We need a powered glove that opens and closes a stroke patient's hand, plus something on the table that takes the weight of the arm during the exercise. The buyers are public hospitals and rehab clinics, and they buy by tender. Expect 150 systems a year. Tenders compare price first, so aim for a works cost of about €2,500. The first version is for the right hand, palm girth 190 to 215 mm.

Each finger and the thumb must move on its own, both ways, with 4.6 N at the fingertip when closing. From flat, I want 200° of total curl over the joints of each of the four fingers and 150° on the thumb, and 200° in no more than 6 seconds. Keep what sits on the hand under 250 g. The cloth on the hand has to come away for washing. One press must stop everything, and the hand must come free without power. A limp adult arm puts 25 N on the support. It should float anywhere up to 500 mm from where the support is fixed, over 90 mm of height, for forearms up to 85 mm across. Patients also lean on things: 60 N down where the forearm rests must do no harm.

It has to fix to table tops 10 to 50 mm thick without drilling. Anything that isn't on the table goes on a trolley shelf of 650 by 400 mm. One therapist carries the lot between rooms, so 3.5 kg at most. Power comes from the medical adapter we already buy: 12 V, 3 A, 5.5 by 2.5 mm barrel plug. The therapist's computer connects by USB. Where a gap can close by itself or under power, keep the 25 mm that ISO 13854 asks for a finger.

# The design

**What 4.6 N and a leaning patient ask**

1. **Finger load.** On a relaxed guide, the longest finger's pad lies 73 mm from the knuckle, so 4.6 N asks 0.34 N m. A rod running 21 mm above the joints must then push with 16 N. I allow 9 N for bending the guide and lose a third in the conduit: (16 + 9) × 1.5 = 38 N at the motor. A curl of 200° takes 3.49 rad × 21 mm = 73 mm of travel.
2. **Arm load.** The support reaches 565 mm with its lever level. A lean of 60 N there gives 34 N m at the base, and I allow 7 more for the weight of support, glove and sleeve. I size the base for 41 N m.

**Moving five digits without motors on the hand**

3. **Push-pull rods.** Five suitable actuators weigh 5 × 74 = 370 g, over the 250 g limit, so they stay off the hand. Air bellows would be light, but need a pump, valves and separate position sensing. Cords only pull, so each digit would need two, one of them in the palm. One rod per digit pushes to close and pulls to open.
4. **Rod and conduit.** The rod is 1 mm stainless strand in nylon, 2 mm over all, in a PTFE-lined sheath of 4 mm outside. That size suits stock M5 push-in fittings.
5. **One soft guide per digit.** Ribs at 5.5 mm pitch hold the rod above a folded TPE sole 1.4 mm thick. Each fold pays out about 5 mm, or 7 on the thumb and little finger, so the sole lengthens mostly by unfolding. Acetal eyelets line the ribs, 36 in all.
6. **Fingertip.** Each guide ends in a thimble, moulded round the keel and plate of a polycarbonate tip. The rod's M2 ferrule screws into that tip, and is no thicker than the rod, so a guide can slide off.
7. **Root.** Each guide is clamped to a steel plate on hook tape, which sits on loop pile on the brace. It can be set to the finger's length, and peeled off to free the hand or wash the brace.

**A box that pushes evenly**

8. **Actuators.** Five catalogue units with 100 mm stroke and built-in potentiometers stand side by side at 22 mm pitch. They are rated here at 38 N and 15 mm/s, with a current limit at 55 N. One type for all digits serves the cost aim.
9. **Hard stops.** Each ram's coupler meets a guide tube. On index, middle and ring that is after 98 mm, or 230° of curl. The thumb needs only 150°, so its tube is 18 mm longer and stops it at 180°. At 230° the little finger's short sole would stretch by about 40 %, but a tube as long as the thumb's would leave it 20° short of its 200°. Its tube is 10 mm longer than the others: 230° − 10 mm / 21 mm (27°) = 203°, where the sole stretches by about 30 %.
10. **Thrust path.** Bulkhead and rear mount are aluminium bars, screwed to the tray's lips at the height of the rods. The lips carry the thrust straight from one bar to the other, so it hardly bends the floor.
11. **Stopping.** A latching button opens the motor supply while the controller stays awake.

**Floating a limp arm over a table**

12. **A spring, not a weight or motors.** Balancing 30 N at 185 mm from a 62 mm tail takes a 90 N weight, about 9 kg. A motorised arm would cost more and do what the therapist's hand does anyway. A compression spring of 4.6 N/mm in the tower pulls the lever's tail down through an M6 screw, which a crank winds by up to 53 mm.
13. **Base pivot.** Two 12 mm needle bearings sit with their centres 10 mm apart and see 41 N m / 10 mm = 4.1 kN, against 6.4 kN static. An 8 mm journal for common ball bearings would see 41 N m / 50 mm³ = 815 MPa, more than its steel's yield of about 750. The 12 mm journal sees 240, and 560 in its fillet.
14. **Links.** At mid-link the lean leaves about 36 N m on 795 mm³, or 45 MPa. That is close to the strength of printed nylon, so links and elbow are 6061 aluminium.
15. **Tower and lever.** Their shapes are hollow and awkward to mill, and their sections are deeper. They are printed in PA12.
16. **Arm rest.** The cup hangs beside the ball, so a forearm is lowered in from above. Arm and glove weigh down about 128 mm ahead of the elbow, so the elbow pad stands 128 mm behind the rest's axle. Five holes at 10 mm pitch suit other arms.
17. **Roll.** The cup's middle lies 78 mm aside, so a 60 N lean twists the ball with 4.7 N m. An M6 screw clamps the ball on an aluminium block, since nylon would creep under that preload.

**Making 150 sets**

- Milled aluminium: clamp, four like link halves, two like elbow halves, root blocks, bulkhead, rear mount.
- Nylon powder printing, which needs no moulds: tower, lever, cradle, elbow pad, root clips, front mount. Bearing seats are bored afterwards.
- Injection moulding, only where soft folds and a fused joint need it: guides and tips. Index and ring share a mould.
- Turned: posts (42CrMo4, hardened and ground), hubs, ball, eyelets, ferrules, couplers.
- Laser cut: brace, pads, patches and tapes; tray and cover, then bent.
- Bought: actuators, bearings, fittings, spindle, buffers, stop button, gland, switch, socket, fasteners.

**Sheaths and wires**

No electric wire reaches the glove. Five sheaths run in one 13 mm sleeve round the support to the drive unit's gland. Inside, each actuator has its own five-core lead to the board.

**Order of assembly and service**

1. Screw the post to the clamp from below, through the hole in the lower flange.
2. Close the link halves on their hubs and bearings; add first link, elbow, second link and tower.
3. Close the lever round trunnion and roll block, clamp the ball on, and pin the lever in the tower. Add spring and seat from below.
4. Hang the rest in the ball.
5. Sew the brace, press on the root tabs, clamp the guides, and pin in the root blocks.
6. Build actuators, mounts and bulkhead as one pack, lower it into the tray, then add board and leads.
7. Thread the rods, set each length with its ram at zero, and close the cover.

For service, a rod draws out at the fingertip once its upper set screw is loosened and its ferrule is unscrewed from the tip.

**Check against the brief**

- **4.6 N at each fingertip:** to be tested. Worn 12 mm drawn out, the middle finger's lever grows to 85 mm and asks 41 N at the motor, above the rated 38. The 55 N limit allows that, but the actuator's heating and speed at 41 N have to be worked out, and the conduit loss is assumed.
- **Each digit on its own, both ways:** one actuator and one push-pull rod each, met.
- **Palm girth of 190 to 215 mm:** drawn for the right hand, as asked; to be tried on hands at both ends.
- **Curl:** met on index, middle and ring (230°) and on the thumb (180°), and by calculation on the little finger (203°). Only 3° are spare there, so its curl has to be tested along with the sole's stretch.
- **200° in 6 s:** 73 mm / 15 mm/s = 4.9 s, met on all four fingers at up to 38 N.
- **Hand under 250 g:** estimated at 200 g without rib covers, to be weighed with them.
- **Washing:** met for the brace. The arm rest's glued padding can only be wiped.
- **Stop and release:** the button cuts all motors, met. The gears hold the digits where they stop, so release means peeling five tabs; to be tested on stiff hands.
- **25 N floating:** missed over the 90 mm of height; the lift at the top is to be tested. At the top, the worst place, 190 N on a 28 mm arm gives 30 N at the ball. About 5 N of that carries glove, rest and lever, so nothing is spare. Lower down the same winding lifts up to 5 N too much, so a limp arm settles at one height, which the crank sets. The trunnion must sit higher on the lever, so that the spring's arm grows as fast as its force falls; how high has to be worked out.
- **Reach and height:** 555 mm outward at the lowest working position and 108 mm of height, met, except for a sector that the stowed crank bars until it is lifted out, so its holder must move clear of the links; close in, beside the folded links, to be tested.
- **Forearm of 85 mm:** met: the hanger stands 47 mm from the cup's middle, and 42.5 are needed; the strap still overlaps by 60 mm on 95.
- **60 N lean:** the base pivot's bearings and journal hold by calculation (4.1 of 6.4 kN, 560 of 750 MPa). Its foot stays shut by only 98 MPa against 92, so a tightening torque that surely gives the M8 screw its 16 kN has to be worked out; table clamp, links, elbow, nylon tower and lever, roll clamp and arm rest to be proof-loaded.
- **Table tops of 10 to 50 mm:** met; the jaw closes on 4 to 54.
- **Shelf:** 538 by 138 mm over its screw heads, 565 long with its gland, met.
- **3.5 kg:** the parts' volumes add up to about 3.3 kg without the adapter; to be weighed, and the buyer must say whether the adapter counts.
- **Supply and USB:** 16 W of the adapter's 36, with matching sockets, met.
- **25 mm finger gap:** held under the outer 28 mm of the lever's tail. Missed deep in the fork, where the gap narrows and the lever's heels close on their buffers; at the fork's front, where a sinking lever closes on its floor; and under the rest, which can sink onto the folded links. Missed too between the guides' ribs, which spread as a digit curls and close again under power to as little as 1.5 mm between their eyelets: a soft cover must keep fingers out. Guards must close the fork, front and back, at every height of the lever. Its lower stop must rise, and the tower must be taller, until 25 mm stay under the rest: at the lowest working position about 2 mm are left over the support's elbow with the rest level, and raising the stop can add only 108 − 90 = 18. The rest also swings on its axle, and each degree lowers the elbow pad by 128 mm × 0.0175 = 2.2 mm; a stop must limit that tilt, and the 25 mm must still be there when the rest lies against it.
- **€2,500:** not costed; the parts have to be priced for 150 sets. The hand-moved support, like halves, printed nylon, shared mould and catalogue actuators serve it.

One more hazard: the lift has no lock or damper. The therapist raises the lever before the arm leaves it; if it is let go, two polyurethane buffers catch it. On its way up it can strike a face, so a damper must slow it, sized by test and, together with the guards, the rib covers, the tilt stop and the taller tower, within the 0.2 kg left. As drawn, the product has none of the changes asked for above, and no set may go to patients until damper, guards, rib covers, raised stop, tilt stop and taller tower are in.

design.py (build123d, millimetres) builds the pieces and their assembly, and ends with product, the parts list, where each made piece names the folder of its shop programs. Its other words: bodies: what moves as one, the first standing still; joins: how the copies of a body hold; joints: a tree, each at 0 in the pose drawn; stops: copies that meet at the end of a range; loops: pins that close a linkage; couples: gears, screws, belts and cables; springs: their two ends; cables: drawn only; order: each copy with the way it comes from, and how far; show: about six seconds of the product at work; stands: false if it is held, hung or bolted down; mounted: what a wall, door or bench holds; limbs: a latch, tab or flap that bends as part of its piece; carries: the load of its use; yearly: how many are made in a year; spec: the ratings, loads, sizes and flows of such a product; drives: what moves each axis; tools: tool points with their payload; harnesses: wires and cables with their ends, holds and runs, cut to length. Part 1 of 4:

FILE: design.py
"""Hand rehabilitation glove with five push-pull rods, its drive unit, and the spring-balanced table arm support that carries it."""
import math
from collections import namedtuple

from build123d import *


X, Y, Z = Vector(1, 0, 0), Vector(0, 1, 0), Vector(0, 0, 1)
CUT = Mode.SUBTRACT
# A bend in a flat pattern: it starts on the line through "at", and its flap runs toward "heading". A positive angle folds up.
Fold = namedtuple("Fold", "at heading angle radius then", defaults=[()])
Pattern = namedtuple("Pattern", "face thickness folds k", defaults=[(), 0.5])

# ---------------------------------------------------------------- standard sizes
BEARING_BORE, BEARING_RING, BEARING_D, BEARING_W = 8, 12.5, 22, 7  # ball bearing 608
SHAFT_D, SHOULDER_D = 7.98, 12  # a push fit in the inner ring, and a shoulder that touches that ring only
NEEDLE_BEARING_BORE = 12  # shaft diameter, inside the needles
NEEDLE_BEARING_OD = 16  # outside diameter, once pressed in
NEEDLE_BEARING_L = 10  # width
NEEDLE_BEARING_NEEDLE = 1.5  # needle diameter
NEEDLE_BEARING_N = 22  # needles
NEEDLE_BEARING_WALL = 0.5  # cup wall
HK_BORE, HK_W = NEEDLE_BEARING_BORE, NEEDLE_BEARING_L  # drawn cup bearing HK1210
JOURNAL_D, HK_SEAT_D = 11.99, 15.97  # h6, and R7 in aluminium
THRUST_BORE, THRUST_D, THRUST_H, THRUST_RACE = 6, 12, 4.5, 1.4  # thrust ball bearing F6-12M
CLEAR = {2: 2.4, 3: 3.4, 4: 4.5, 5: 5.5, 6: 6.6, 8: 9}  # ISO 273 medium
COARSE = {2: 0.4, 3: 0.5, 4: 0.7, 5: 0.8, 6: 1.0, 8: 1.25}  # ISO 261
INSERT_L, TIP_INSERT_L, TIP_SEAT_D = 6, 4, 3
NYLON_SEAT_D, SEAT_LEAD, SEAT_SHOULDER_D = 21.94, 0.4, 19  # bored for the pressed outer ring
LOCATOR_D, LOCATOR_L, LOCATOR_TIGHT, LOCATOR_EASY, LOCATOR_DEEP = 5, 10, 4.98, 5.03, 6.3  # dowels between two halves

# ---------------------------------------------------------------- table clamp
CLAMP_YAW, TABLE_EDGE = -32, -10
CLAMP_WALL, CLAMP_W, CLAMP_FRONT, CLAMP_CORNER, CLAMP_BREAK = 10, 74, 57, 10, 1
CLAMP_H = 80  # takes tops of 10 to 50 mm
CLAMP_BACK = TABLE_EDGE - CLAMP_WALL
WINDOW_X, WINDOW_D = 29, 37
HOLDER_X, HOLDER_Y, HOLDER_HOLE = 47, 26, 6
WING_ANGLE, WING_FACET, WING_FACET_H, WING_TURN, HOSE_CLIP_TURN = 115, 37, 28, 150, -150
WING_L, WING_THREAD, WING_DRILL = 12, 11, 14  # M5; the wing screw holds a clip for the hose
TABLE_T, SPINDLE_X, SPINDLE_L, SHOE_H, KNOB_H = 25, WINDOW_X, 60, 6, 26
TABLE_Z = KNOB_H + SPINDLE_L + SHOE_H + TABLE_T  # heights of the support count from the table top
HOLDER_H, CRANK_YAW, CRANK_LEAN = 10, 170, 48
FLUTES, FLUTE_D, FLUTE_R, FLUTE_LEAN = 10, 3, 8.8, 8
KEY_AF, KEY_IN, KEY_OUT, KEY_L = 5, 4, 12, 23  # hexagon key of an ISO 4762 M6 head; it is used with the lever raised
WHEEL_D, WHEEL_T, WHEEL_THROW = 28, 7, 8.5  # on its thrust bearing the greased screw asks 0.15 N m fully wound, or 18 N at the knob
RING_BORE, RING_CORD = 26, 2.5  # O-ring 26 x 2.5

# ---------------------------------------------------------------- swing arm
# An arm of 25 N at full reach bends the base pivot with 21 N m: 2.1 kN on bearings that bear 6.4 at rest, and 125 MPa in the journal (290 in its fillet).
# A patient who leans with 60 N gives 4.1 kN and 240 MPa (560), in steel that yields at 750.
SWING_Z, HALF_EDGE, HALF_SEAM = 41, 2, 0.3
LINK_L, LINK_END_R, LINK_WAIST, LINK_HALF, LINK_SCREW = 118, 14.5, 20, 9, 23
LINK_THREAD, LINK_POCKET = (6.1, 7.2), (48, 14, 6.5)
HUB_SEAT_D, HUB_D = 22, 21.97  # a hub is as long as its two bearings, and stands 1 mm out of its link
HUB_COLLAR_D, HUB_COLLAR_W, GLIDE_D, GLIDE_BORE, GLIDE_T = 23.5, 3, 20, 13, 0.5  # the halves shut on the collar, and a washer takes the weight
HUB_RECESS = (HUB_COLLAR_D + 0.2, HUB_COLLAR_W / 2 + 0.05)
ELBOW_L, ELBOW_HALF, ELBOW_ROOM, ELBOW_SCREW = 85, 16, 16, (19, 11)
ELBOW_GAP = HK_W + GLIDE_T + 0.05
ELBOW_LOCATOR, ELBOW_THREAD, ELBOW_POCKET, ELBOW_POCKET_Y = (13, 16.5), (10.5, 12.5), (35, 10, 12.5), 14.5
ELBOW_PIN_L, ELBOW_SEAT_D, ELBOW_SEAT_L = 28, 12.02, 4.1  # the pivot pins are shut in, and come out with the elbow's two screws
ELBOW_SWING = (-170, -45)  # where the first link may point, seen from the elbow
FIRST_YAW, ELBOW_YAW, SECOND_YAW, TOWER_YAW = 157, 118, 56, -56.3
SWINGS = {"base": (-75, 170), "first": (-76, 29), "second": (-73, 52), "roll": (-203, 17), "tilt": (-18, 88)}  # degrees
POST_D, POST_STUB_D, POST_STUB_L = 14, 12, CLAMP_WALL - 0.5
POST_L = SWING_Z - HK_W - GLIDE_T - CLAMP_WALL
POST_COLLAR, POST_FILLET, GRIND_STOCK = 2, 0.4, 0.1
# An M8 screw draws the base post's foot onto the clamp with 16 kN, or 98 MPa. The lean's 41 N m add and take 92, so the joint stays shut
POST_FOOT_D, POST_SPOT, POST_SCREW_L, POST_THREAD, POST_DRILL = 17, 0.5, 20, 13, 16
POST_SINK, POST_SINK_D, POST_ACCESS_D = 0.3, 18.5, 19  # its head lies clear of the table, and is reached through the lower flange
KEEP_WASHER_D, KEEP_WASHER_BORE, KEEP_WASHER_T = 15, 5.3, 1  # ISO 7093 M5

# ---------------------------------------------------------------- tower, balance spring and lever
FOOT_Z, FOOT_H = SWING_Z + HK_W, 33
# z, back, front, half width
TOWER_ROWS = [(FOOT_Z, 23, 54, 17), (79, 19, 54, 20.5), (108, 17, 55, 24), (137, 17, 59, 27), (166, 20, 70, 28.5), (195, 27, 81, 28), (224, 40, 86, 25)]
TOWER_ROUND, TOWER_WALL, POWDER_HOLES = 0.55, 2.2, (86, 158)  # corner radius in half widths
SIDE_HOLE, SIDE_HOLE_D = (48, 120), 4
PIVOT_X, PIVOT_Z, CHEEK_R, PIN_SEAT = 63, 206, 11, 21
TICK_Z, TICK_PITCH, TICKS, SIGHT_W = 57, 5, 13, 9
SIGHT_TOP = TICK_Z + (TICKS + 1) * TICK_PITCH
LEVER_L, LEVER_DIP, LIFT = 185, 30, (-2, 45)
WORKING_LIFT = 11  # the unwound lever parks below this; in the 108 mm above it the rest swings clear of the support's own arm
LEVER_HALF, LEVER_R, LEVER_NOSE_R, LEVER_TAIL, LEVER_GAP, LEVER_EDGE = 14, 15, 13, 62, 0.8, 3.5
LEVER_WINDOW, LEVER_WINDOW_W, LEVER_SLOT, LEVER_CREST = (-41, -13), 14, (86, 158), 14
SPIGOTS, SPIGOT_D, SPIGOT_H = [(-50, 8), (76, 0)], 6.5, 1.5
TAIL_UNDER, FINGER_ROOM = 3, 25  # the tail is cut away below, and never comes nearer to the tower than ISO 13854 asks for a finger
# Deep in the fork, a heel on each half of the lever lands on a buffer. The two take the 4.5 J of a wound lever that is let go in 5 mm
HEEL_ANGLE, HEEL_R, HEEL_Y = 227, 27.5, 4
BUFFER_R, BUFFER_Y, BUFFER_D, BUFFER_H, BUFFER_PROUD = 22.5, 8.5, 10, 16, 6
# The trunnion hangs above the lever's middle line, so that the spring's arm grows with the load's as the lever rises
TRUNNION_X, TRUNNION_Z, STUB_D, STUB_L = -27, 8, 8, 5
TRUNNION_D, TRUNNION_W, TRUNNION_ENDS = 18, 13.4, (-16, 6)
SPRING_X, SPRING_D, SPRING_WIRE, SPRING_COILS, SPRING_PRELOAD, SPRING_ROOM = 40, 23, 2.6, 12, 8, 24.6  # 4.6 N/mm
BARREL_Z, BARREL_D, BARREL_L, SHELF_Z = 85, 10, 14, 171
SEAT_FOOT, SEAT_FACE, POINTER_Z = -14.5, -11, -13.5  # from the barrel nut
SPRING_L = SHELF_Z - BARREL_Z - SEAT_FACE
# Fully wound it floats the glove and 31 N at the bottom of the lift, 28 halfway and 25 at the top; so the screw also sets the height at which a limp arm settles
TENSION_L, TENSION_TRAVEL = 150, 53
SEAT_TOP = SHELF_Z - BARREL_Z - TENSION_TRAVEL - 1  # the seat's spigot meets the shelf before the spring is solid
TENSION_SEAT, KEEPER_AT, KEEPER_D = -5, (4.6, 2.2), 2  # a pin over the screw's head keeps it in the trunnion

# ---------------------------------------------------------------- ball and arm rest: x along the axle, y toward the elbow
BALL_D, BALL_FLAT, BALL_ROLL = 35, 15, 8
NOSE_X, BALL_PLAY, CHIN = LEVER_L - 11, 0.3, 21  # the lever's nose cups the ball without touching it
# The roll is set with a key. Its screw clamps the ball's flat on a metal block with 7.5 kN, which holds 9 N m; an arm asks 2.1, and a lean of 60 N asks 4.7
ROLL_BLOCK, ROLL_BLOCK_L, ROLL_SCREWS = 16, 10, 12
ROLL_SLANT, ROLL_REACH = 12, BALL_FLAT + ROLL_BLOCK_L  # the screw points down out of the lever's slot, so that a straight driver reaches it
WASHER_D, WASHER_BORE, WASHER_T = 12, 6.4, 1.6  # ISO 7089 M6
AXLE_D, AXLE_BEND_R, AXLE_DROP, AXLE_SCREW_Z = 8, 8, 36, -19
BUSH_D, BUSH_BORE, BUSH_L, BUSH_END = 10.05, 8.1, 29, BALL_FLAT + 0.4  # the rest swings in it, and follows the forearm with 0.2 N m
DRAG_CORD = 1.2  # an O-ring between bush and cap drags on the axle, so that the empty rest stays as it is left
CAP_D, CAP_H, CAP_GAP = 17, 2, 0.3
REST_HANG = 4  # degrees that the parked rest leans toward its elbow pad
CUP_X, CUP_Y, CUP_Z = 78, -40, -67  # the forearm cup lies under the glove
CUP_W, CUP_L, CUP_CORNER, CUP_T, CUP_R, CUP_KEEL, CUP_WRAP = 104, 100, 40, 3, 42, 4, 60
CUP_VENT_ANGLE, CUP_VENT_Y, CUP_VENT_D, CUP_STRAP_Y = 54, 10, 3, -6
HANGER_Y, HANGER_TOP, HANGER_T, HANGER_FOOT_T = (-12, 8), -9, 14, 7
HANGER_X = CUP_X - CUP_KEEL - CUP_R - 1 - HANGER_T / 2  # nothing stands over the cup: a forearm of 90 mm is lowered straight in
# An adult's limp arm and the glove weigh as 27 N at 128 mm from the elbow, so the pad stands that far behind the axle. Two holes each way suit other arms
ELBOW_BEHIND, PAD_PITCH, PAD_STEPS = 128, 10, 2
PAD_BEHIND, PAD_D, PAD_RIM, PAD_RISE, PAD_SHOE = ELBOW_BEHIND - CUP_Y, 66, 2, 3, 24
RAIL_W, RAIL_T, RAIL_END = 12, 5, 6
CUP_SCREWS = (16, 40)  # along the rail, from the cup's middle
CUP_STRAP_TAIL = 55  # degrees round the cup: so the strap overlaps by 75 mm on a forearm of 90, and by 60 on one of 95

# ---------------------------------------------------------------- glove: x toward the thumb, y toward the wrist, z out of the back of the hand
BRACE_T, PATCH_T, TAPE_T = 3, 1, 1.5
CUP_STRAP_LAYER = TAPE_T + 0.2  # stowed loosely
BRACE_TOP = -2 * PATCH_T
BRACE_UNDER = BRACE_TOP - BRACE_T
SIDE_FOLD, CUFF_FOLD = Fold((-50, 12), 194, -90, 6), Fold((-20, 94), 100, -20, 30)
SIDE_DROP, PALM_ANGLE, PALM_LAP, PALM_SKEW = 28, -72, 26, 14
THUMB_PAD_AT, THUMB_PAD_D = (39, 81), 66
# A rod is 1 x 19 stainless strand in clear nylon. Its 0.2 mm wires bend by 0.3 % in the tightest finger, and by 0.1 % in the drive unit.
# A sheath is PTFE-lined push-pull conduit of 2.2 mm bore, with steel wires laid along it under a white jacket.
ROD_Z, ROD_D, ROD_CORE_D, SHEATH_D, SLEEVE_D = 13, 2, 1, 4, 13
# A digit's guide is one moulding of TPE 50 Shore A: root pad, folded sole, the ribs that hold the rod above it, and thimble.
# Each fold pays out 5 or 7 mm as the finger closes. Only then does the sole stretch: by about 30 % on the little finger at its stop, and by less on the others
RIB_PITCH, RIB_T, RIB_W, SOLE_W, SOLE_T = 5.5, 2.4, 9.6, 18, 1.4
ROOT_DROP, SOLE_DROP, JOINT_DROP = 10, 12.75, 21  # from the rod down to the root pad, to the sole's underside, and to the wearer's joints
FOLD_R = RIB_PITCH / 4  # to the middle of the sole
EYELET_D, EYELET_WAIST, EYELET_BORE, EYELET_RIM, EYELET_LEAD = 8.4, 6, 2.5, 0.8, 0.5
ROOT_L, ROOT_T, ROOT_SQUEEZE, ROOT_FLAP_T, PLATE_T, TAB_L = 22, 1, 0.25, 0.8, 2, 31
PLATE_Y, STITCH_D, STITCH_HOLES = (2.5, 30.5), 2, [(x, y) for x in (-3, 3) for y in (6, 27)]  # the glued plate is also sewn to its tab like a button, against peel
CLIP_X, CLIP_Y, CLIP_FLOOR, CLIP_TOP, CLIP_POST = (-7.4, 6), (6, 21), -7.6, -1.5, 4
CLIP_PIN, CLIP_PIN_D, CLIP_PLAY, CLIP_SCREWS, CLIP_SINK = (-5.7, -4.5), 1.5, 0.15, (10, 17), 0.4
TOE_Y, TOE_FILLET = (CLIP_Y[0] + CLIP_POST + CLIP_PLAY, CLIP_Y[1] - CLIP_POST - CLIP_PLAY), 2.2
NOZZLE_Y, NOZZLE_W = (3, 18), 7.4
FITTING_D, FITTING_L, FITTING_THREAD = 8, 12, 4  # push-in fitting M5 for 4 mm tube
THIMBLE_L = 42
THIMBLE_CROWN, THIMBLE_ROOF = 10.8, 14  # from the rod down to a thimble's back, and to the nail under it
# outside, width and height of the bore, length left off, length that is open underneath
# The oval bores of size medium have the girth of an average man's fingertips, and flanks of 1.2 mm give way to thicker ones; the rod, high above, cocks a thimble so that it stays on
Size = namedtuple("Size", "d width height short mouth")
THUMB_SIZE, FINGER_SIZE, LITTLE_SIZE = Size(24, 21.5, 19.5, 11, 6), Size(21, 18.5, 16, 0, 14), Size(19, 16.5, 14, 0, 14)
TIP_Y, TIP_L, TIP_W, TIP_HEAD_W, TIP_HEAD_L = -2.7, 28, 9, 10.6, 8
# The guide's grade of TPE fuses to the polycarbonate tip, and is moulded round a keel and plate under it: 1.1 MPa on the thumb at 25 N
ANCHOR_GAP, ANCHOR_T, ANCHOR_KEEL, TIP_BED, TIP_DRAFT = 1.7, 1.2, 1.6, 0.2, 1
FERRULE_L, FERRULE_BORE = 4.5, 1.1  # a barrel that is crimped on the rod's core, with an M2 stud
FINGER_X, FINGER_PITCH = -32.5, 23
# place of the first rib, splay, ribs, thimble, straight flank of a fold, and by how much its ram is stopped sooner
Digit = namedtuple("Digit", "name x y splay ribs size flank sooner", defaults=[1, 0])
DEEP_FLANK, THUMB_SOONER, LITTLE_SOONER = 2, 18, 10  # of the two short digits
DIGITS = THUMB, INDEX, MIDDLE, RING, LITTLE = [
    Digit("thumb", 56, 53, 45, 6, THUMB_SIZE, DEEP_FLANK, THUMB_SOONER),
    Digit("index", FINGER_X + 3 * FINGER_PITCH, 3.5, 3, 8, FINGER_SIZE),
    Digit("middle", FINGER_X + 2 * FINGER_PITCH, 2, 1.5, 9, FINGER_SIZE),
    Digit("ring", FINGER_X + FINGER_PITCH, 0, 0.5, 8, FINGER_SIZE),
    Digit("little", FINGER_X, 0, 1, 5, LITTLE_SIZE, DEEP_FLANK, LITTLE_SOONER),
]
STRAP_W, STRAP_AT, STRAP_YAW = 20, (18, 93), 13
RING_TAB_AT, RING_TAB_YAW, RING_TAB_L, RING_BAR = (-44, 71), 191, 22, 3.5
LOOP_X, LOOP_W, LOOP_FLAT = 152, 12, 16
TAIL_RISE, TAIL_SKEW, TAIL_ANGLE, TAIL_LAP = 20.1, 19.4, 98.7, 20  # the loop's end, which is sewn under the palm

# ---------------------------------------------------------------- drive unit: x from the gland's wall, z from the tray's floor
CASE_AT, CASE_YAW = (-185, -172), 195  # it stands on the therapy trolley beside the table, with its stop button in the open
CASE_L, CASE_W, CASE_H, SHEET_T, CASE_LIP, CASE_FOOT = 536, 130, 62, 1, 20, 5
CASE_SCREWS, CASE_SCREW_Z, COVER_HEM = (40, CASE_L / 2, CASE_L - 40), 14, 9
LIP_END = 3  # the lips run from wall to wall, and carry the actuators' thrust from the rear mount to the bulkhead: 12 MPa with all five at their limit
CHANNEL_PITCH, CHANNEL_Z = 22, 12
CHANNELS = [(i - 2) * CHANNEL_PITCH for i in range(len(DIGITS))]
BULKHEAD_X, BULKHEAD_T = 144, 16  # the sheaths fan out to it in bends of 100 mm radius
BAR_H, BAR_BREAK = 16, 1.2  # bulkhead and rear mount reach from lip to lip, clear the bends, and are screwed to the lips at the height of the thrust
PEG_D, PEG_L, PEG_Y, PEG_SEAT = 3, 8, CHANNEL_PITCH / 2, (2.98, 7.5)  # pegs in the floor line up bulkhead and front mount
GUIDE_D, GUIDE_BORE, GUIDE_FUNNEL, GUIDE_L, GUIDE_SEAT, BOND_PLAY = 3.2, 2.2, 2.6, 107, 9, 0.03
GUIDE_X = BULKHEAD_X + BULKHEAD_T - GUIDE_SEAT
NEEDLE_D, NEEDLE_WALL, NEEDLE_L, NEEDLE_SEAT = 2, 0.4, 116, 8  # it telescopes in the guide tube round the rod's bared core, and buckles at 260 N when drawn out
# The coupler meets the actuator's nose and the guide tube. A guide is worn 12 mm drawn out, and the loaded line loses 1.4 mm each way:
# so these stops are 30 degrees of extension and 230 of flexion, or 180 on the thumb and 203 on the little finger, whose tubes stand further out
RAM_BACK, RAM_FORWARD, WORN_OUT, LINE_LOSS = 0.5, 98, 12, 1.4
COUPLER_X, COUPLER_D, COUPLER_L, COUPLER_STUD = GUIDE_X + GUIDE_L + RAM_FORWARD, 11, 15, 10
COUPLER_SCREW, ROD_SEAT_D, ROD_SEAT = 11.5, 1.3, 17  # two set screws grip the core's tinned end
NEEDLE_X = COUPLER_X + NEEDLE_SEAT - NEEDLE_L
ACTUATOR_X, ACTUATOR_L, ACTUATOR_W, ACTUATOR_H, ACTUATOR_EYE = COUPLER_X + COUPLER_L + RAM_BACK, 150, 18, 15, 155
MOTOR_X, MOTOR_Z, RAM_D, RAM_L = 95, 18, 9, 130
SADDLE_X, SADDLE_Y, MOUNT_T, MOUNT_Y = ACTUATOR_X + 16, 57, 10, 1.5 * CHANNEL_PITCH
COMB_X, COMB_SLOT, COMB_FLOOR = ACTUATOR_X + ACTUATOR_EYE + 0.5, 8.4, CHANNEL_Z - 5.5
EYE_PIN_D, EYE_PIN_L, EYE_PIN_BORE, LIP_SCREW_L = 4, 115, 4.2, 8  # the screws in the rear mount's ends shut the pin in
BOARD_X, BOARD_L, BOARD_W, BOARD_T, BOARD_CORNER, STANDOFF_H = ACTUATOR_X - 58, 90, 128, 1.6, 3, 25
BOARD_HOLES = [(x, y) for x in (-40, 40) for y in (-56, 56)]
USB_X, HEADER_X, SUPPLY_AT, STOP_LOOP_AT = -20, 38, (-37, 8), (-37, 36)  # sockets on the board
GLAND_Z, SWITCH_AT, SOCKET_AT, STOP_AT = 20, (-44, 38), (-16, 48), (115, 46)

# ---------------------------------------------------------------- frames
TABLE = Pos(0, 0, TABLE_Z)
CLAMP = TABLE * Rot(0, 0, CLAMP_YAW)
FIRST = TABLE * Pos(0, 0, SWING_Z) * Rot(0, 0, FIRST_YAW)
ELBOW = FIRST * Pos(LINK_L, 0, 0) * Rot(0, 0, ELBOW_YAW - FIRST_YAW)
SECOND = ELBOW * Pos(ELBOW_L, 0, 0) * Rot(0, 0, SECOND_YAW - ELBOW_YAW)
TOWER = SECOND * Pos(LINK_L, 0, -SWING_Z) * Rot(0, 0, TOWER_YAW - SECOND_YAW)
PIVOT = TOWER * Pos(PIVOT_X, 0, PIVOT_Z)
LEVER = PIVOT * Rot(0, LEVER_DIP, 0)
HEEL = Rot(0, 180 - HEEL_ANGLE, 0)  # in the lever: the heel's face lies along -x, and looks toward -z
ROLL_AXIS = Pos(LEVER_L, 0, 0) * Rot(0, -ROLL_SLANT, 0)  # in the lever
BALL = LEVER * ROLL_AXIS * Rot(-BALL_ROLL, 0, 0)
REST = BALL * Rot(0, ROLL_SLANT - LEVER_DIP, 0) * Rot(0, 0, 90) * Rot(-REST_HANG, 0, 0)
GLOVE = TABLE * Pos(122, 2, 139) * Rot(43, 15, -6)
HOLDER = CLAMP * Pos(HOLDER_X, HOLDER_Y, CLAMP_WALL) * Rot(0, 0, CRANK_YAW)
KEY_SEAT = Pos(0, 0, HOLDER_H) * Rot(0, CRANK_LEAN, 0)
CRANK = HOLDER * KEY_SEAT
CASE = Pos(*CASE_AT, CASE_FOOT + SHEET_T) * Rot(0, 0, CASE_YAW)
FLIP = Rot(180, 0, 0)
TO_X, FROM_X, TO_Y, FROM_Y = Rot(0, 90, 0), Rot(0, -90, 0), Rot(-90, 0, 0), Rot(90, 0, 0)  # z turned to +x, -x, +y, -y


def rib(digit, n=0):
    """The frame of a digit's rib, on the rod's line, with -y toward the fingertip."""
    return GLOVE * Pos(digit.x, digit.y, ROD_Z) * Rot(0, 0, digit.splay) * Pos(0, -n * RIB_PITCH, 0)


def last_rib(digit):
    return rib(digit, digit.ribs - 1)


def on_wall(y, z):
    """A place on the outside of the drive unit's end wall."""
    return CASE * Pos(-SHEET_T, y, z) * FROM_X * Rot(0, 0, -90)


def point(frame, *p):
    return (frame * Pos(*(p or (0, 0, 0)))).position


def way(frame, v):
    return point(frame, *v) - point(frame)


# ---------------------------------------------------------------- features
def boss(d, start, along, length, mode=Mode.ADD):
    add(Solid.make_cylinder(d / 2, length, Plane(Vector(start), z_dir=along)), mode=mode)


def bore(d, start, along, length, lead=0.0):
    """A hole from its mouth, with a lead-in or countersink of 45 degrees."""
    boss(d, start, along, length, CUT)
    if lead:
        add(Solid.make_cone(d / 2 + lead, d / 2, lead, Plane(Vector(start), z_dir=along)), mode=CUT)


def tapped(d, start, along, thread, drilled):
    """A blind thread at its major diameter, with the tap drill's hole beyond it."""
    bore(d, start, along, thread)
    bore(d - COARSE[d], start, along, drilled)


def block(xs, ys, zs, mode=Mode.ADD):
    add(Solid.make_box(xs[1] - xs[0], ys[1] - ys[0], zs[1] - zs[0], Plane((xs[0], ys[0], zs[0]))), mode=mode)


def across(width, middle=0.0):
    return middle - width / 2, middle + width / 2


def outline(points, radius=0.0):
    """A polygon with rounded corners; a third number gives a corner its own radius."""
    face = Face(Wire.make_polygon([p[:2] for p in points]))
    for p in points:
        if r := p[2] if len(p) > 2 else radius:
            face = face.fillet_2d(r, [face.vertices().sort_by_distance((*p[:2], 0))[0]])
    return face if face.normal_at().Z > 0 else -face


def rectangle(xs, ys, radius=0.0):
    return outline([(xs[0], ys[0]), (xs[1], ys[0]), (xs[1], ys[1]), (xs[0], ys[1])], radius)


def turn(profile, mode=Mode.ADD):
    """Revolves a profile of (radius, z) about z."""
    add(Solid.revolve(Plane.XZ * outline(profile), 360, Axis.Z), mode=mode)


def tube(d, inside, length):
    with BuildPart() as part:
        with BuildSketch():
            Circle(d / 2)
            Circle(inside / 2, mode=CUT)
        extrude(amount=length)
    return part.part


def hexagon(af, z, height, mode=Mode.ADD):
    corners = [Vector(af / math.sqrt(3), 0, z).rotate(Axis.Z, 60 * i) for i in range(6)]
    extrude(Face(Wire.make_polygon(corners)), amount=height, dir=Z, mode=mode)


# ---------------------------------------------------------------- flat patterns and their folds
def allowance(fold, thickness, k=0.5):
    return math.radians(abs(fold.angle)) * (fold.radius + k * thickness)


def fold_frame(fold):
    return Pos(*fold.at) * Rot(0, 0, fold.heading)


def fold_centre(fold, thickness):
    return thickness + fold.radius if fold.angle > 0 else -fold.radius


def folded(fold, thickness, k=0.5):
    """Takes what lies beyond a fold in the flat to its place."""
    centre = fold_centre(fold, thickness)
    return fold_frame(fold) * Pos(0, 0, centre) * Rot(0, -fold.angle, 0) * Pos(-allowance(fold, thickness, k), 0, -centre) * fold_frame(fold).inverse()


def next_fold(fold, thickness, straight, angle, radius, aside=0.0):
    """The fold with a parallel one after it."""
    at = point(fold_frame(fold), allowance(fold, thickness) + straight, aside, 0)
    return fold._replace(then=(Fold((at.X, at.Y), fold.heading, angle, radius),))


def flap(face, start):
    """What lies beyond x = start, next to the x axis."""
    return (face & rectangle((start, 1000), (-1000, 1000))).faces().sort_by_distance((start + 0.1, 0, 0))[0]


def wrapped(face, fold, thickness, k):
    """The bent zone of a fold: sectors of a tube, trimmed radially to the pattern's edges."""
    side, neutral, centre = -math.copysign(1, fold.angle), fold.radius + k * thickness, fold_centre(fold, thickness)
    axis, length = Axis((0, 0, centre), (0, side, 0)), allowance(fold, thickness, k)
    zone = Compound((flap(face, 0) & rectangle((0, length), (-1000, 1000))).faces())
    box = zone.bounding_box()

    def sector(extra, angle):
        return Solid.revolve(Plane.YZ * rectangle((box.min.Y - extra, box.max.Y + extra), (0, thickness)), angle, axis)

    def shadow(wire, middle, height):
        curves = [[edge @ (i / 8) for i in range(9)] for edge in wire.order_edges()]
        return Wire([Edge.make_spline([Vector(height * math.tan((p.X - middle) / neutral), p.Y, side * height) for p in curve], parameters=list(range(9))) for curve in curves])

    def fan(wire, middle):
        return Solid.make_loft([shadow(wire, middle, h) for h in (fold.radius / 2, fold.radius + thickness + 1)], ruled=True)

    if abs(zone.area - box.size.X * box.size.Y) < 0.01:
        return [sector(0, abs(fold.angle))]
    solids, count = [], math.ceil(abs(fold.angle) / 90)
    step = abs(fold.angle) / count
    for i in range(count):
        middle = (i + 0.5) * length / count
        for patch in (flap(face, -0.05) & rectangle(across(length / count + 0.1, middle), (-1000, 1000))).faces():
            place = Pos(0, 0, centre) * Rot(0, side * (i + 0.5) * step, 0)
            piece = sector(2, step).rotate(axis, i * step) & place * fan(patch.outer_wire(), middle)
            for hole in patch.inner_wires():
                piece -= place * fan(hole, middle)
            solids += piece.solids()
    return solids


def panels(face, thickness, folds, k):
    solids = []
    for fold in folds:
        frame = fold_frame(fold)
        local = frame.inverse() * face
        beyond = frame * flap(flap(local, 0), allowance(fold, thickness, k))
        solids += [frame * s for s in wrapped(local, fold, thickness, k)]
        solids += [folded(fold, thickness, k) * s for s in panels(beyond, thickness, fold.then, k)]
        face = (face - frame * flap(local, 0)).faces().sort_by(SortBy.AREA)[-1]
    return [Solid.extrude(face, Z * thickness), *solids]


def formed(pattern):
    """A flat pattern, given its thickness and folded."""
    first, *others = panels(*pattern)
    with BuildPart() as part:
        add(first.fuse(*others, tol=1e-4).solids() if others else first)
    return part.part


def fold_run(x, sense, steps):
    """The folds along a tape from x, and where it ends. A step is a straight length, an angle, a radius and perhaps a skew; the last is a length only."""
    (straight, *bend), *later = steps
    x += sense * straight
    if not bend:
        return (), x
    angle, radius, *skew = bend
    fold = Fold((x, 0), 90 - sense * 90 + sum(skew), angle, radius)
    then, end = fold_run(x + sense * allowance(fold, TAPE_T), sense, later)
    return (fold._replace(then=then),), end


def tape_pattern(width, ahead, behind):
    (front, end), (back, start) = fold_run(0, 1, ahead), fold_run(0, -1, behind)
    return Pattern(rectangle((start, end), across(width), 1.5), TAPE_T, front + back)


# ---------------------------------------------------------------- table clamp and crank
def clamp_outline():
    return outline([(CLAMP_BACK, -CLAMP_W / 2, 0), (CLAMP_FRONT, -CLAMP_W / 2), (CLAMP_FRONT, CLAMP_W / 2), (CLAMP_BACK, CLAMP_W / 2, 0)], CLAMP_CORNER)


def jaw_outline():
    """The lower flange narrows toward the spindle."""
    half = [(CLAMP_BACK, CLAMP_W / 2, 0), (TABLE_EDGE + 6, CLAMP_W / 2), (SPINDLE_X + 16, 13)]
    return outline([*half, *[(p[0], -p[1], *p[2:]) for p in half[::-1]]], CLAMP_CORNER)


def make_clamp():
    with BuildPart() as part:
        with BuildSketch(Plane.XY.offset(CLAMP_WALL)):
            add(clamp_outline())
        extrude(amount=CLAMP_WALL - CLAMP_H)
        chamfer(part.edges().group_by(Axis.Z)[-1], CLAMP_BREAK)
        with BuildSketch(Plane.XY.offset(CLAMP_WALL - CLAMP_H)):
            add(jaw_outline())
        extrude(amount=CLAMP_WALL)
        chamfer(part.edges().group_by(Axis.Z)[0], CLAMP_BREAK)
        block((TABLE_EDGE, CLAMP_FRONT), across(CLAMP_W), (2 * CLAMP_WALL - CLAMP_H, 0), CUT)
        bore(WINDOW_D, (WINDOW_X, 0, CLAMP_WALL), -Z, CLAMP_WALL, CLAMP_BREAK)
        bore(POST_FOOT_D + 0.1, (0, 0, CLAMP_WALL), -Z, POST_SPOT)
        bore(CLEAR[8], (0, 0, 0), Z, CLAMP_WALL, (POST_SINK_D - CLEAR[8]) / 2)
        bore(POST_ACCESS_D, (0, 0, CLAMP_WALL - CLAMP_H), Z, CLAMP_WALL)
        for y in (-HOLDER_Y, HOLDER_Y):  # the crank's holder goes on either side
            bore(HOLDER_HOLE, (HOLDER_X, y, CLAMP_WALL), -Z, CLAMP_WALL)
        bore(8, (SPINDLE_X, 0, CLAMP_WALL - CLAMP_H), Z, CLAMP_WALL)  # M8
        with Locations(Rot(0, 0, WING_ANGLE)):  # seat of the hose clip
            block((WING_FACET, WING_FACET + 10), across(30), (CLAMP_WALL - WING_FACET_H, CLAMP_WALL), CUT)
            tapped(5, (WING_FACET, 0, CLAMP_WALL / 2), -X, WING_THREAD, WING_DRILL)
    return part.part


POST_TOP = POST_L + GLIDE_T + 2 * HK_W + 0.1
POST_STUB_R, POST_NECK_R, POST_GROUND = POST_STUB_D / 2 - 0.02, HK_BORE / 2 + GRIND_STOCK, POST_L + 1
POST_BODY = [(POST_D / 2, POST_L - POST_COLLAR - 1), (POST_D / 2 + 1, POST_L - POST_COLLAR), (GLIDE_D / 2, POST_L - POST_COLLAR)]
POST_STUB = [(POST_STUB_R - 0.5, -POST_STUB_L), (POST_STUB_R, 0.5 - POST_STUB_L), (POST_STUB_R, 0), (POST_D / 2, 0)]
POST_FOOT = [(POST_FOOT_D / 2, -POST_SPOT), (POST_FOOT_D / 2, 0), (POST_D / 2, 4)]  # it flares into its seat
POST_LEAD = [(JOURNAL_D / 2, POST_TOP - 0.5), (JOURNAL_D / 2 - 0.5, POST_TOP)]
END_THREAD, END_DRILL = 12, 15  # M5 in the end of a post, pin or axle


def post_on(foot):
    with BuildPart() as post:
        neck = [(GLIDE_D / 2, POST_L), (POST_NECK_R, POST_L, POST_FILLET), (POST_NECK_R, POST_GROUND), (JOURNAL_D / 2, POST_GROUND)]
        turn([(0, foot[0][1]), *foot, *POST_BODY, *neck, *POST_LEAD, (0, POST_TOP)])
        tapped(5, (0, 0, POST_TOP), -Z, END_THREAD, END_DRILL)
    return post.part


def make_post():
    with BuildPart() as part:
        add(post_on(POST_FOOT))
        tapped(8, (0, 0, -POST_SPOT), Z, POST_THREAD, POST_DRILL)
    return part.part


def make_tower_post():
    return post_on(POST_STUB)


def make_crank_holder():
    with BuildPart() as part:
        turn([(0, -7), (HOLDER_HOLE / 2 - 0.6, -7), (HOLDER_HOLE / 2 - 0.1, -6.5), (HOLDER_HOLE / 2 - 0.1, 0), (8, 0), (7.5, 6, 8), (5.5, HOLDER_H + 3, 4), (0, HOLDER_H + 3)])
        with PolarLocations(FLUTE_R, FLUTES):
            bore(FLUTE_D, (0, 0, -1), Z.rotate(Axis.Y, -FLUTE_LEAN), 2 * HOLDER_H)
        with Locations(KEY_SEAT):
            bore(6.1, (0, 0, -KEY_IN), Z, 20)
    return part.part


def make_crank_key():
    with BuildPart() as part:
        hexagon(KEY_AF, 0, KEY_L)
    return part.part


TYRE_Z, TYRE_R = (1.7, WHEEL_T - 1.7), (RING_BORE + RING_CORD) / 2


def make_crank_wheel():
    with BuildPart() as part:
        boss(WHEEL_D, (0, 0, 0), Z, WHEEL_T)
        with Locations(*[(0, 0, z) for z in TYRE_Z]):
            Torus(TYRE_R, RING_CORD / 2, mode=CUT)
        hexagon(KEY_AF + 0.06, 0, WHEEL_T, CUT)
        bore(CLEAR[5], (0, WHEEL_THROW, 0), Z, WHEEL_T)
    return part.part


# ---------------------------------------------------------------- swing arm
def half_joint(length, height, screw, thread):
    """Two like halves close on each other: a sunk screw at one end, a thread at the other."""
    bore(CLEAR[4], (length - screw[0], screw[1], height), -Z, height, 2.25)
    tapped(4, (*screw, 0), Z, *thread)


def slot(at, length, width):
    with BuildSketch(mode=Mode.PRIVATE) as sketch:
        with Locations(at):
            SlotOverall(length, width)
    return sketch.face()


def link_outline():
    swell = LINK_END_R - LINK_WAIST / 2
    flank = ((LINK_L / 2) ** 2 + swell ** 2) / (2 * swell)  # from an end's centre to the centre of the waist's arc
    x = LINK_END_R * LINK_L / 2 / flank
    y = math.sqrt(LINK_END_R ** 2 - x ** 2)
    with BuildSketch(mode=Mode.PRIVATE) as sketch:
        with BuildLine():
            for s in (-1, 1):
                ThreePointArc((x, s * y), (LINK_L / 2, s * LINK_WAIST / 2), (LINK_L - x, s * y))
            ThreePointArc((x, y), (-LINK_END_R, 0), (x, -y))
            ThreePointArc((LINK_L - x, y), (LINK_L + LINK_END_R, 0), (LINK_L - x, -y))
        make_face()
    return sketch.face()


def make_link_half():
    with BuildPart() as part:
        with BuildSketch():
            add(link_outline())
        extrude(amount=LINK_HALF)
        fillet(part.edges().group_by(Axis.Z)[-1], HALF_EDGE)
        chamfer(part.edges().group_by(Axis.Z)[0], HALF_SEAM)
        with BuildSketch():  # hollow between the screws
            add(slot((LINK_L / 2, 0), *LINK_POCKET[:2]))
        extrude(amount=LINK_POCKET[2], mode=CUT)
        for end in (0, LINK_L):
            bore(HUB_RECESS[0], (end, 0, 0), Z, HUB_RECESS[1], HALF_SEAM)
            bore(HUB_SEAT_D, (end, 0, 0), Z, LINK_HALF)
            with Locations((end, 0, 0)):  # the bumper ring is trapped between the halves
                Torus(TYRE_R, RING_CORD / 2, mode=CUT)
        half_joint(LINK_L, LINK_HALF, (LINK_SCREW, 0), LINK_THREAD)
    return part.part


HUB_PROFILE = [(HUB_COLLAR_D / 2, HUB_COLLAR_W / 2), (HUB_D / 2, HUB_COLLAR_W / 2), (HUB_D / 2, HK_W - SEAT_LEAD), (HUB_D / 2 - SEAT_LEAD, HK_W)]


def make_pivot_hub():
    """Holds a pivot's two bearings in line, and locates the halves of its link."""
    with BuildPart() as part:
        turn([(0, -HK_W), *[(r, -z) for r, z in HUB_PROFILE[::-1]], *HUB_PROFILE, (0, HK_W)])
        for s in (-1, 1):
            bore(HK_SEAT_D, (0, 0, s * HK_W), -Z * s, HK_W, SEAT_LEAD)
    return part.part


def glide_washer_pattern():
    return Pattern(Face(Wire.make_circle(GLIDE_D / 2), [Wire.make_circle(GLIDE_BORE / 2)]), GLIDE_T)


def make_glide_washer():
    return formed(glide_washer_pattern())


def make_elbow_pin():
    with BuildPart() as part:
        boss(HK_BORE, (0, 0, 0), Z, ELBOW_PIN_L)  # hardened shaft, ground to h6
        chamfer(part.edges().filter_by(GeomType.CIRCLE), SEAT_LEAD)
    return part.part


SPACER_BORE = 8.2


def make_lever_spacer():
    return tube(SHOULDER_D, SPACER_BORE, 2 * (LEVER_HALF - BEARING_W))


def elbow_outline():
    end = [(8, 21, 50), (-22, 12, 3), (-12, -17, 9), (8, -17, 9), (19, -1, 12), (33, 7, 18)]
    return outline([(ELBOW_L / 2, 23, 200), *end, *[(ELBOW_L - x, y, r) for x, y, r in end[::-1]]])


def elbow_forks():
    """Each link swings in a fork, whose walls are its stops."""
    with BuildSketch(mode=Mode.PRIVATE) as room:
        Circle(ELBOW_ROOM)
        for angle in (*ELBOW_SWING, sum(ELBOW_SWING) / 2):
            Rectangle(40, 2 * LINK_END_R - 2, rotation=angle, align=(Align.MIN, Align.CENTER))
        mirror(about=Plane.YZ.offset(ELBOW_L / 2))
    return room.sketch


def make_elbow_half():
    with BuildPart() as part:
        with BuildSketch():
            add(elbow_outline())
        extrude(amount=ELBOW_HALF)
        fillet(part.edges().group_by(Axis.Z)[-1], HALF_EDGE)
        extrude(elbow_forks(), amount=ELBOW_GAP, dir=Z, mode=CUT)
        with BuildSketch():  # hollow between the screws
            add(slot((ELBOW_L / 2, ELBOW_POCKET_Y), *ELBOW_POCKET[:2]))
        extrude(amount=ELBOW_POCKET[2], mode=CUT)
        for x in (0, ELBOW_L):
            bore(ELBOW_SEAT_D, (x, 0, ELBOW_GAP), Z, ELBOW_SEAT_L, HALF_SEAM)
        for x, d in ((ELBOW_LOCATOR[0], LOCATOR_TIGHT), (ELBOW_L - ELBOW_LOCATOR[0], LOCATOR_EASY)):  # its own dowel, and the other half's
            bore(d, (x, ELBOW_LOCATOR[1], 0), Z, LOCATOR_DEEP, HALF_SEAM)
        half_joint(ELBOW_L, ELBOW_HALF, ELBOW_SCREW, ELBOW_THREAD)
    return part.part


# ---------------------------------------------------------------- tower, balance spring and lever
def make_tower():
    bottom, fork = TOWER_ROWS[0][0], 2 * (LEVER_HALF + LEVER_GAP)
    lowered, raised = (Pos(PIVOT_X, 0, PIVOT_Z) * Rot(0, LEVER_DIP - lift, 0) for lift in LIFT)
    with BuildPart() as cheeks:
        with BuildSketch(Plane.XZ):
            add(outline([(5, bottom), (PIVOT_X + CHEEK_R, bottom), (PIVOT_X + CHEEK_R, PIVOT_Z + CHEEK_R, CHEEK_R), (PIVOT_X - 12, PIVOT_Z + CHEEK_R, 20), (5, 167)]))
        extrude(amount=29, both=True)
        fillet(cheeks.edges().filter_by(Plane.XZ).filter_by_position(Axis.Z, bottom + 1, 300), 7)
    with BuildPart() as pockets:  # hollow on both sides of the spring's tube
        for z, back, front, half in TOWER_ROWS[1:-1]:
            with BuildSketch(Plane.XY.offset(z)):
                add(rectangle((back + TOWER_WALL, front - 2 * TOWER_WALL), across(2 * (half - TOWER_WALL)), TOWER_ROUND * half - TOWER_WALL))
        loft()
        block((0, 100), across(fork + 2 * TOWER_WALL), (SHELF_Z - TOWER_WALL, PIVOT_Z), CUT)
        with Locations(raised):
            block((-80, 60), across(4 * fork), (TAIL_UNDER - FINGER_ROOM, 60), CUT)
        block((PIVOT_X + 6, 100), across(4 * fork), (bottom, PIVOT_Z), CUT)
        boss(SPRING_ROOM + 2 * TOWER_WALL, (SPRING_X, 0, bottom), Z, PIVOT_Z, CUT)
        block((0, 100), across(TOWER_WALL), (bottom, PIVOT_Z), CUT)
        block((SPRING_X, 100), across(SIGHT_W + 2 * TOWER_WALL), (bottom, SIGHT_TOP + SIGHT_W), CUT)
        for z in POWDER_HOLES:
            boss(8, (SPRING_X, -16, z), Y, 32)
    with BuildPart() as part:
        for z, back, front, half in TOWER_ROWS:
            with BuildSketch(Plane.XY.offset(z)):
                add(rectangle((back, front), across(2 * half), TOWER_ROUND * half))
        loft()
        add(cheeks.part, mode=Mode.INTERSECT)
        add(pockets.part, mode=CUT)
        with BuildPart() as foot:
            with BuildSketch(Plane.XY.offset(FOOT_Z)):
                with Locations((11, 0)):
                    SlotCenterToCenter(22, 2 * LINK_END_R - 3)
            extrude(amount=FOOT_H)
            fillet(foot.edges().group_by(Axis.Z)[-1], 6)
        with Locations(Pos(0, 0, FOOT_Z + GLIDE_T + POST_L) * FLIP):  # socket of the post
            bore(HUB_D + 0.5, (0, 0, POST_L + GLIDE_T), -Z, GLIDE_T + POST_COLLAR)
            bore(POST_D + 0.2, (0, 0, POST_L - POST_COLLAR), -Z, POST_L - POST_COLLAR + 0.3, 1.2)
            bore(POST_STUB_D + 0.2, (0, 0, 0), -Z, POST_STUB_L + 0.5)
        with Locations(lowered):  # the fork's floor is the lever's lower stop
            block((-80, 60), across(fork), (-LEVER_R, 60), CUT)
        with Locations(raised):
            block((-80, -LEVER_R), across(fork), (TAIL_UNDER - FINGER_ROOM, 60), CUT)
        with Locations(raised * HEEL):  # the heels run on to their buffers' seats
            block((-HEEL_R - 1, 0), across(fork), (-BUFFER_PROUD, HEEL_R), CUT)
            for s in (-1, 1):
                bore(BUFFER_D + 0.2, (-BUFFER_R, s * BUFFER_Y, 0), -Z, BUFFER_H)
                bore(BUFFER_D + 2, (-BUFFER_R, s * BUFFER_Y, 0), -Z, BUFFER_H - 3)  # room to bulge
        for s in (-1, 1):
            bore(SIDE_HOLE_D, (SIDE_HOLE[0], s * 16, SIDE_HOLE[1]), Y * s, 12)
            boss(SHOULDER_D, (PIVOT_X, s * LEVER_HALF, PIVOT_Z), Y * s, 2)
            bore(SHOULDER_D + 0.6, (PIVOT_X, s * PIN_SEAT, PIVOT_Z), Y * s, 10)
            bore(BEARING_BORE, (PIVOT_X, s * PIN_SEAT, PIVOT_Z), -Y * s, PIN_SEAT, 0.4)
        bore(SPRING_ROOM, (SPRING_X, 0, bottom), Z, SHELF_Z - bottom, 0.6)
        with BuildSketch(Plane.XY.offset(SHELF_Z)):  # the tension screw passes the spring's shelf
            with Locations((SPRING_X, 0)):
                SlotOverall(15.5, 7.5)
        extrude(amount=30, mode=CUT)
        with BuildSketch(Plane.YZ.offset(SPRING_X)):  # sight slot, in which the pointer runs
            with Locations((0, bottom)):
                SlotCenterToCenter(2 * (SIGHT_TOP - bottom), SIGHT_W, rotation=90)
        extrude(amount=30, mode=CUT)
        with Locations(*[(0, 0, TICK_Z + i * TICK_PITCH) for i in range(TICKS)]):
            block((TOWER_ROWS[0][2] - 1.2, 60), (-16, -SIGHT_W / 2 - 1), across(2), CUT)
    return part.part


def lever_half():
    """What the two halves share, on the +y side."""
    with BuildPart() as part:
        with BuildSketch(Plane.XZ):
            tail = [(-LEVER_TAIL, LEVER_NOSE_R - 1, 4), (-LEVER_TAIL, TAIL_UNDER, 4), (-34, TAIL_UNDER, 5), (-23, -LEVER_R, 4)]
            chin = [(LEVER_SLOT[1] + 2, -LEVER_NOSE_R, 1), (LEVER_SLOT[1] + 4, -CHIN, 4), (NOSE_X, -CHIN, 4)]  # round the lower screw of the roll block
            add(outline([*tail, (45, -LEVER_R, 100), (110, -LEVER_NOSE_R, 100), *chin, (NOSE_X, LEVER_NOSE_R, 4), (80, LEVER_NOSE_R, 200), (LEVER_CREST, LEVER_R + 2, 30)]))
        extrude(amount=LEVER_HALF, dir=Y)
        fillet(part.edges().group_by(Axis.Y)[-1], LEVER_EDGE)
        chamfer(part.edges().group_by(Axis.Y)[0], 0.3)
        with BuildSketch(Plane.XZ.offset(-HEEL_Y)):  # the heel
            with Locations(Rot(0, 0, HEEL_ANGLE)):
                add(rectangle((LEVER_R, HEEL_R), (-LEVER_R, 0)))
            Circle(HEEL_R, mode=Mode.INTERSECT)
        extrude(amount=LEVER_HALF - HEEL_Y, dir=Y)
        with BuildSketch(Plane.XZ):  # before it the hub is round, and passes the buffer
            with Locations(Rot(0, 0, HEEL_ANGLE)):
                add(rectangle((0, HEEL_R), (0, HEEL_R)))
            add(rectangle((0, HEEL_R), (-2 * HEEL_R, 0)), mode=CUT)
            Circle(LEVER_R, mode=CUT)
        extrude(amount=LEVER_HALF, dir=Y, mode=CUT)
        with BuildSketch():
            add(rectangle(LEVER_WINDOW, across(LEVER_WINDOW_W), 2))
            add(outline([(LEVER_SLOT[0], -4), (LEVER_SLOT[1], -7.5), (LEVER_SLOT[1], 7.5), (LEVER_SLOT[0], 4)], 1.4))
        extrude(amount=20, both=True, mode=CUT)
        with BuildSketch(Plane.XZ):  # room for the tension screw under the dipped lever
            add(outline([(LEVER_WINDOW[1] - 2, -2), (LEVER_WINDOW[1] + 7, -LEVER_R - 1), (LEVER_WINDOW[0], -LEVER_R - 1), (LEVER_WINDOW[0], -2)]))
        extrude(amount=HEEL_Y, dir=Y, mode=CUT)
        block(across(0.8, LEVER_CREST), (0, LEVER_HALF), (LEVER_R + 1.5, LEVER_R + 3), CUT)  # seam across the crest
        with BuildSketch(Plane.XZ):  # hollow
            add(rectangle((17, 69), across(18), 5))
        extrude(amount=LEVER_HALF - 4, dir=Y, mode=CUT)
        bore(NYLON_SEAT_D, (0, LEVER_HALF, 0), -Y, BEARING_W, SEAT_LEAD)  # the tower's cheek keeps the bearing on its shoulder
        bore(SEAT_SHOULDER_D, (0, 0, 0), Y, LEVER_HALF)
        bore(STUB_D + 0.2, (TRUNNION_X, LEVER_WINDOW_W / 2, TRUNNION_Z), Y, STUB_L, 0.4)
        with Locations(ROLL_AXIS):  # the halves shut on the roll block; the ball's screw goes in from below
            block((-ROLL_REACH - 0.1, 0), across(ROLL_BLOCK), across(ROLL_BLOCK + 0.2), CUT)
            bore(WASHER_D + 0.6, (-ROLL_REACH, 0, 0), -X, ROLL_REACH + 6)
        with Locations(Pos(LEVER_L, 0, 0) * TO_X * Rot(0, 0, -90)):
            Sphere(BALL_D / 2 + BALL_PLAY, mode=CUT)
    return part.part


LEVER_SCREW_SEAT = 10

LEVER_SCREWS = [*SPIGOTS, *[tuple(point(ROLL_AXIS, -BALL_FLAT - ROLL_BLOCK_L / 2, 0, s * ROLL_SCREWS))[::2] for s in (-1, 1)]]


def make_lever_right():
    with BuildPart() as part:
        add(lever_half())
        for x, z in LEVER_SCREWS:
            bore(CLEAR[3], (x, 0, z), Y, LEVER_HALF)
            bore(6, (x, LEVER_SCREW_SEAT, z), Y, LEVER_HALF)
        for x, z in SPIGOTS:
            bore(SPIGOT_D + 0.3, (x, 0, z), Y, SPIGOT_H)
    return part.part


def make_lever_left():
    with BuildPart() as part:
        add(lever_half().mirror(Plane.XZ))
        for x, z in SPIGOTS:
            boss(SPIGOT_D, (x, 0, z), Y, SPIGOT_H)
        for x, z in LEVER_SCREWS:
            bore(4, (x, SPIGOT_H, z), -Y, SPIGOT_H + INSERT_L + 2)
    return part.part


PIN_PROFILE = [(SHOULDER_D / 2 - 0.5, -2.5), (SHOULDER_D / 2, -2), (SHOULDER_D / 2, 0), (SHAFT_D / 2, 0), (SHAFT_D / 2, 2 * PIN_SEAT - 0.6), (SHAFT_D / 2 - 0.5, 2 * PIN_SEAT - 0.1)]


def make_lift_pin():
    with BuildPart() as part:
        turn([(0, PIN_PROFILE[0][1]), *PIN_PROFILE, (0, PIN_PROFILE[-1][1])])
        tapped(5, (0, 0, PIN_PROFILE[-1][1]), -Z, END_THREAD, END_DRILL)
    return part.part


def make_trunnion():
    with BuildPart() as part:
        with BuildSketch(Plane.XZ):
            r, (low, high) = TRUNNION_D / 2, TRUNNION_ENDS
            add(outline([(-r, low, 6.5), (r, low, 6.5), (r, high), (-r, high)], r - 0.5))
        extrude(amount=TRUNNION_W / 2, both=True)
        boss(STUB_D - 0.2, (0, -TRUNNION_W / 2 - STUB_L, 0), Y, TRUNNION_W + 2 * STUB_L)
        chamfer([e for f in part.faces().filter_by(Axis.Y) for e in f.outer_wire().edges()], 0.4)
        bore(CLEAR[6], (0, 0, TENSION_SEAT), -Z, TRUNNION_D)
        bore(10.6, (0, 0, TENSION_SEAT), Z, TRUNNION_D)
        block(across(THRUST_D + 0.3), across(TRUNNION_W), (TENSION_SEAT - THRUST_H, TENSION_SEAT + 0.3), CUT)  # the thrust bearing slides in from the side
        bore(KEEPER_D, (KEEPER_AT[0], -TRUNNION_W / 2, KEEPER_AT[1]), Y, TRUNNION_W)
    return part.part


def make_spring_seat():
    with BuildPart() as part:
        r, spigot = SPRING_ROOM / 2 - 0.3, SPRING_D / 2 - SPRING_WIRE - 0.4
        turn([(0, SEAT_FOOT), (r - 0.6, SEAT_FOOT), (r, SEAT_FOOT + 0.6), (r, SEAT_FACE - 0.6), (r - 0.6, SEAT_FACE), (spigot, SEAT_FACE), (spigot, BARREL_D), (7.5, SEAT_TOP), (0, SEAT_TOP)])
        block((0, 16), across(SIGHT_W - 0.6), across(2, POINTER_Z))  # pointer
        bore(BARREL_D + 0.25, (0, -SPRING_ROOM, 0), Y, 2 * SPRING_ROOM)
        turn([(0, SEAT_FOOT), (4, SEAT_FOOT), (4, BARREL_D), (5.8, SEAT_TOP), (0, SEAT_TOP)], CUT)  # the screw sways in this cone
        bore(13, (0, 0, 1 - BARREL_D / 2), -Z, -SEAT_FOOT)  # room for the stop nut, and below it for its socket spanner
        bore(14.5, (0, 0, SEAT_FACE + 3), -Z, -SEAT_FOOT)
    return part.part


def make_balance_spring():
    return tube(SPRING_D, SPRING_D - 2 * SPRING_WIRE, SPRING_L)


# ---------------------------------------------------------------- ball and arm rest
BALL_THREAD, BALL_BORE = 13, 10


def make_ball():
    with BuildPart() as part:
        Sphere(BALL_D / 2)
        block(across(BALL_D + 2), across(2 * BALL_FLAT), (-BALL_FLAT, BALL_D), Mode.INTERSECT)
        tapped(6, (0, 0, -BALL_FLAT), Z, BALL_THREAD, BALL_FLAT)
        for s in (-1, 1):
            bore(BALL_BORE, (0, s * BALL_FLAT, 0), -Y * s, BALL_FLAT, 0.3)
    return part.part


def make_tilt_bush():
    with BuildPart() as part:
        add(tube(BUSH_D, BUSH_BORE, BUSH_L))
        chamfer(part.faces().sort_by(Axis.Z)[-1].outer_wire().edges(), 0.3)
    return part.part


def make_roll_block():
    with BuildPart() as part:
        block(across(ROLL_BLOCK), across(ROLL_BLOCK), (-ROLL_BLOCK_L, 0))
        bore(CLEAR[6], (0, 0, 0), -Z, ROLL_BLOCK_L)
    return part.part


CAP_PROFILE = [(CAP_D / 2, 0), (CAP_D / 2, 0.8), (5.2, CAP_H)]


def make_axle_cap():
    with BuildPart() as part:
        turn([(CLEAR[5] / 2, 0), *CAP_PROFILE, (CLEAR[5] / 2, CAP_H)])
    return part.part


# The axle crosses the ball and bends down into the hanger
AXLE_PATH = [Vector(-BALL_FLAT - CAP_GAP, 0, 0), Vector(HANGER_X, 0, 0), Vector(HANGER_X, 0, -AXLE_DROP)]


def make_axle():
    with BuildPart() as part:
        with BuildLine():
            FilletPolyline(*AXLE_PATH, radius=AXLE_BEND_R)
        with BuildSketch(Plane(AXLE_PATH[0], z_dir=X)):
            Circle(AXLE_D / 2)
        sweep()
        tapped(5, AXLE_PATH[0], X, END_THREAD, END_DRILL)
        bore(3, (HANGER_X, -AXLE_D, AXLE_SCREW_Z), Y, 2 * AXLE_D)  # M3, where the rod is least stressed
    return part.part


def trough(width, length, corner, thickness, radius):
    folds = [Fold((s * CUP_KEEL, 0), heading, CUP_WRAP, radius) for s, heading in ((1, 0), (-1, 180))]
    vent = CUP_KEEL + math.radians(CUP_VENT_ANGLE) * (radius + thickness / 2)
    with BuildSketch(mode=Mode.PRIVATE) as flat:
        add(rectangle(across(width), across(length), corner))
        with Locations((-vent, CUP_VENT_Y), (vent, CUP_VENT_Y)):
            Circle(CUP_VENT_D / 2, mode=CUT)
    return Pattern(flat.face(), thickness, folds)


def rail_groove():
    """Keeps the rail straight under a floor that stands on z = 0."""
    block(across(RAIL_W + 0.3), across(2 * CUP_L), (-2 * RAIL_T, 0), CUT)


def make_cradle():
    """The forearm cup on its hanger."""
    cup = Pos(CUP_X, CUP_Y, CUP_Z)
    shell = cup * formed(trough(CUP_W, CUP_L, CUP_CORNER, CUP_T, CUP_R))
    (back, wall), floor, toe = across(HANGER_T, HANGER_X), CUP_Z + CUP_T - 1, CUP_X + RAIL_W - 2
    with BuildPart() as part:
        with BuildSketch(Plane.XZ.offset(-HANGER_Y[0])):
            add(outline([(wall, HANGER_TOP), (wall, floor, CUP_R + 1), (toe, floor), (toe, floor - HANGER_FOOT_T), (back, floor - HANGER_FOOT_T, CUP_R), (back, HANGER_TOP)], 2))
        extrude(amount=HANGER_Y[1] - HANGER_Y[0], dir=Y)
        fillet(part.edges().filter_by(Plane.XZ), 1.5)
        add(shell)
        bore(AXLE_D + 0.2, (HANGER_X, 0, HANGER_TOP), -Z, AXLE_DROP + HANGER_TOP + 0.5, 0.5)
        bore(CLEAR[3], (HANGER_X, HANGER_Y[0], AXLE_SCREW_Z), Y, HANGER_Y[1] - HANGER_Y[0])
        with Locations(cup):
            rail_groove()
            for y in CUP_SCREWS:
                bore(CLEAR[3], (0, y, CUP_T), -Z, CUP_T, 1.7)
    return part.part
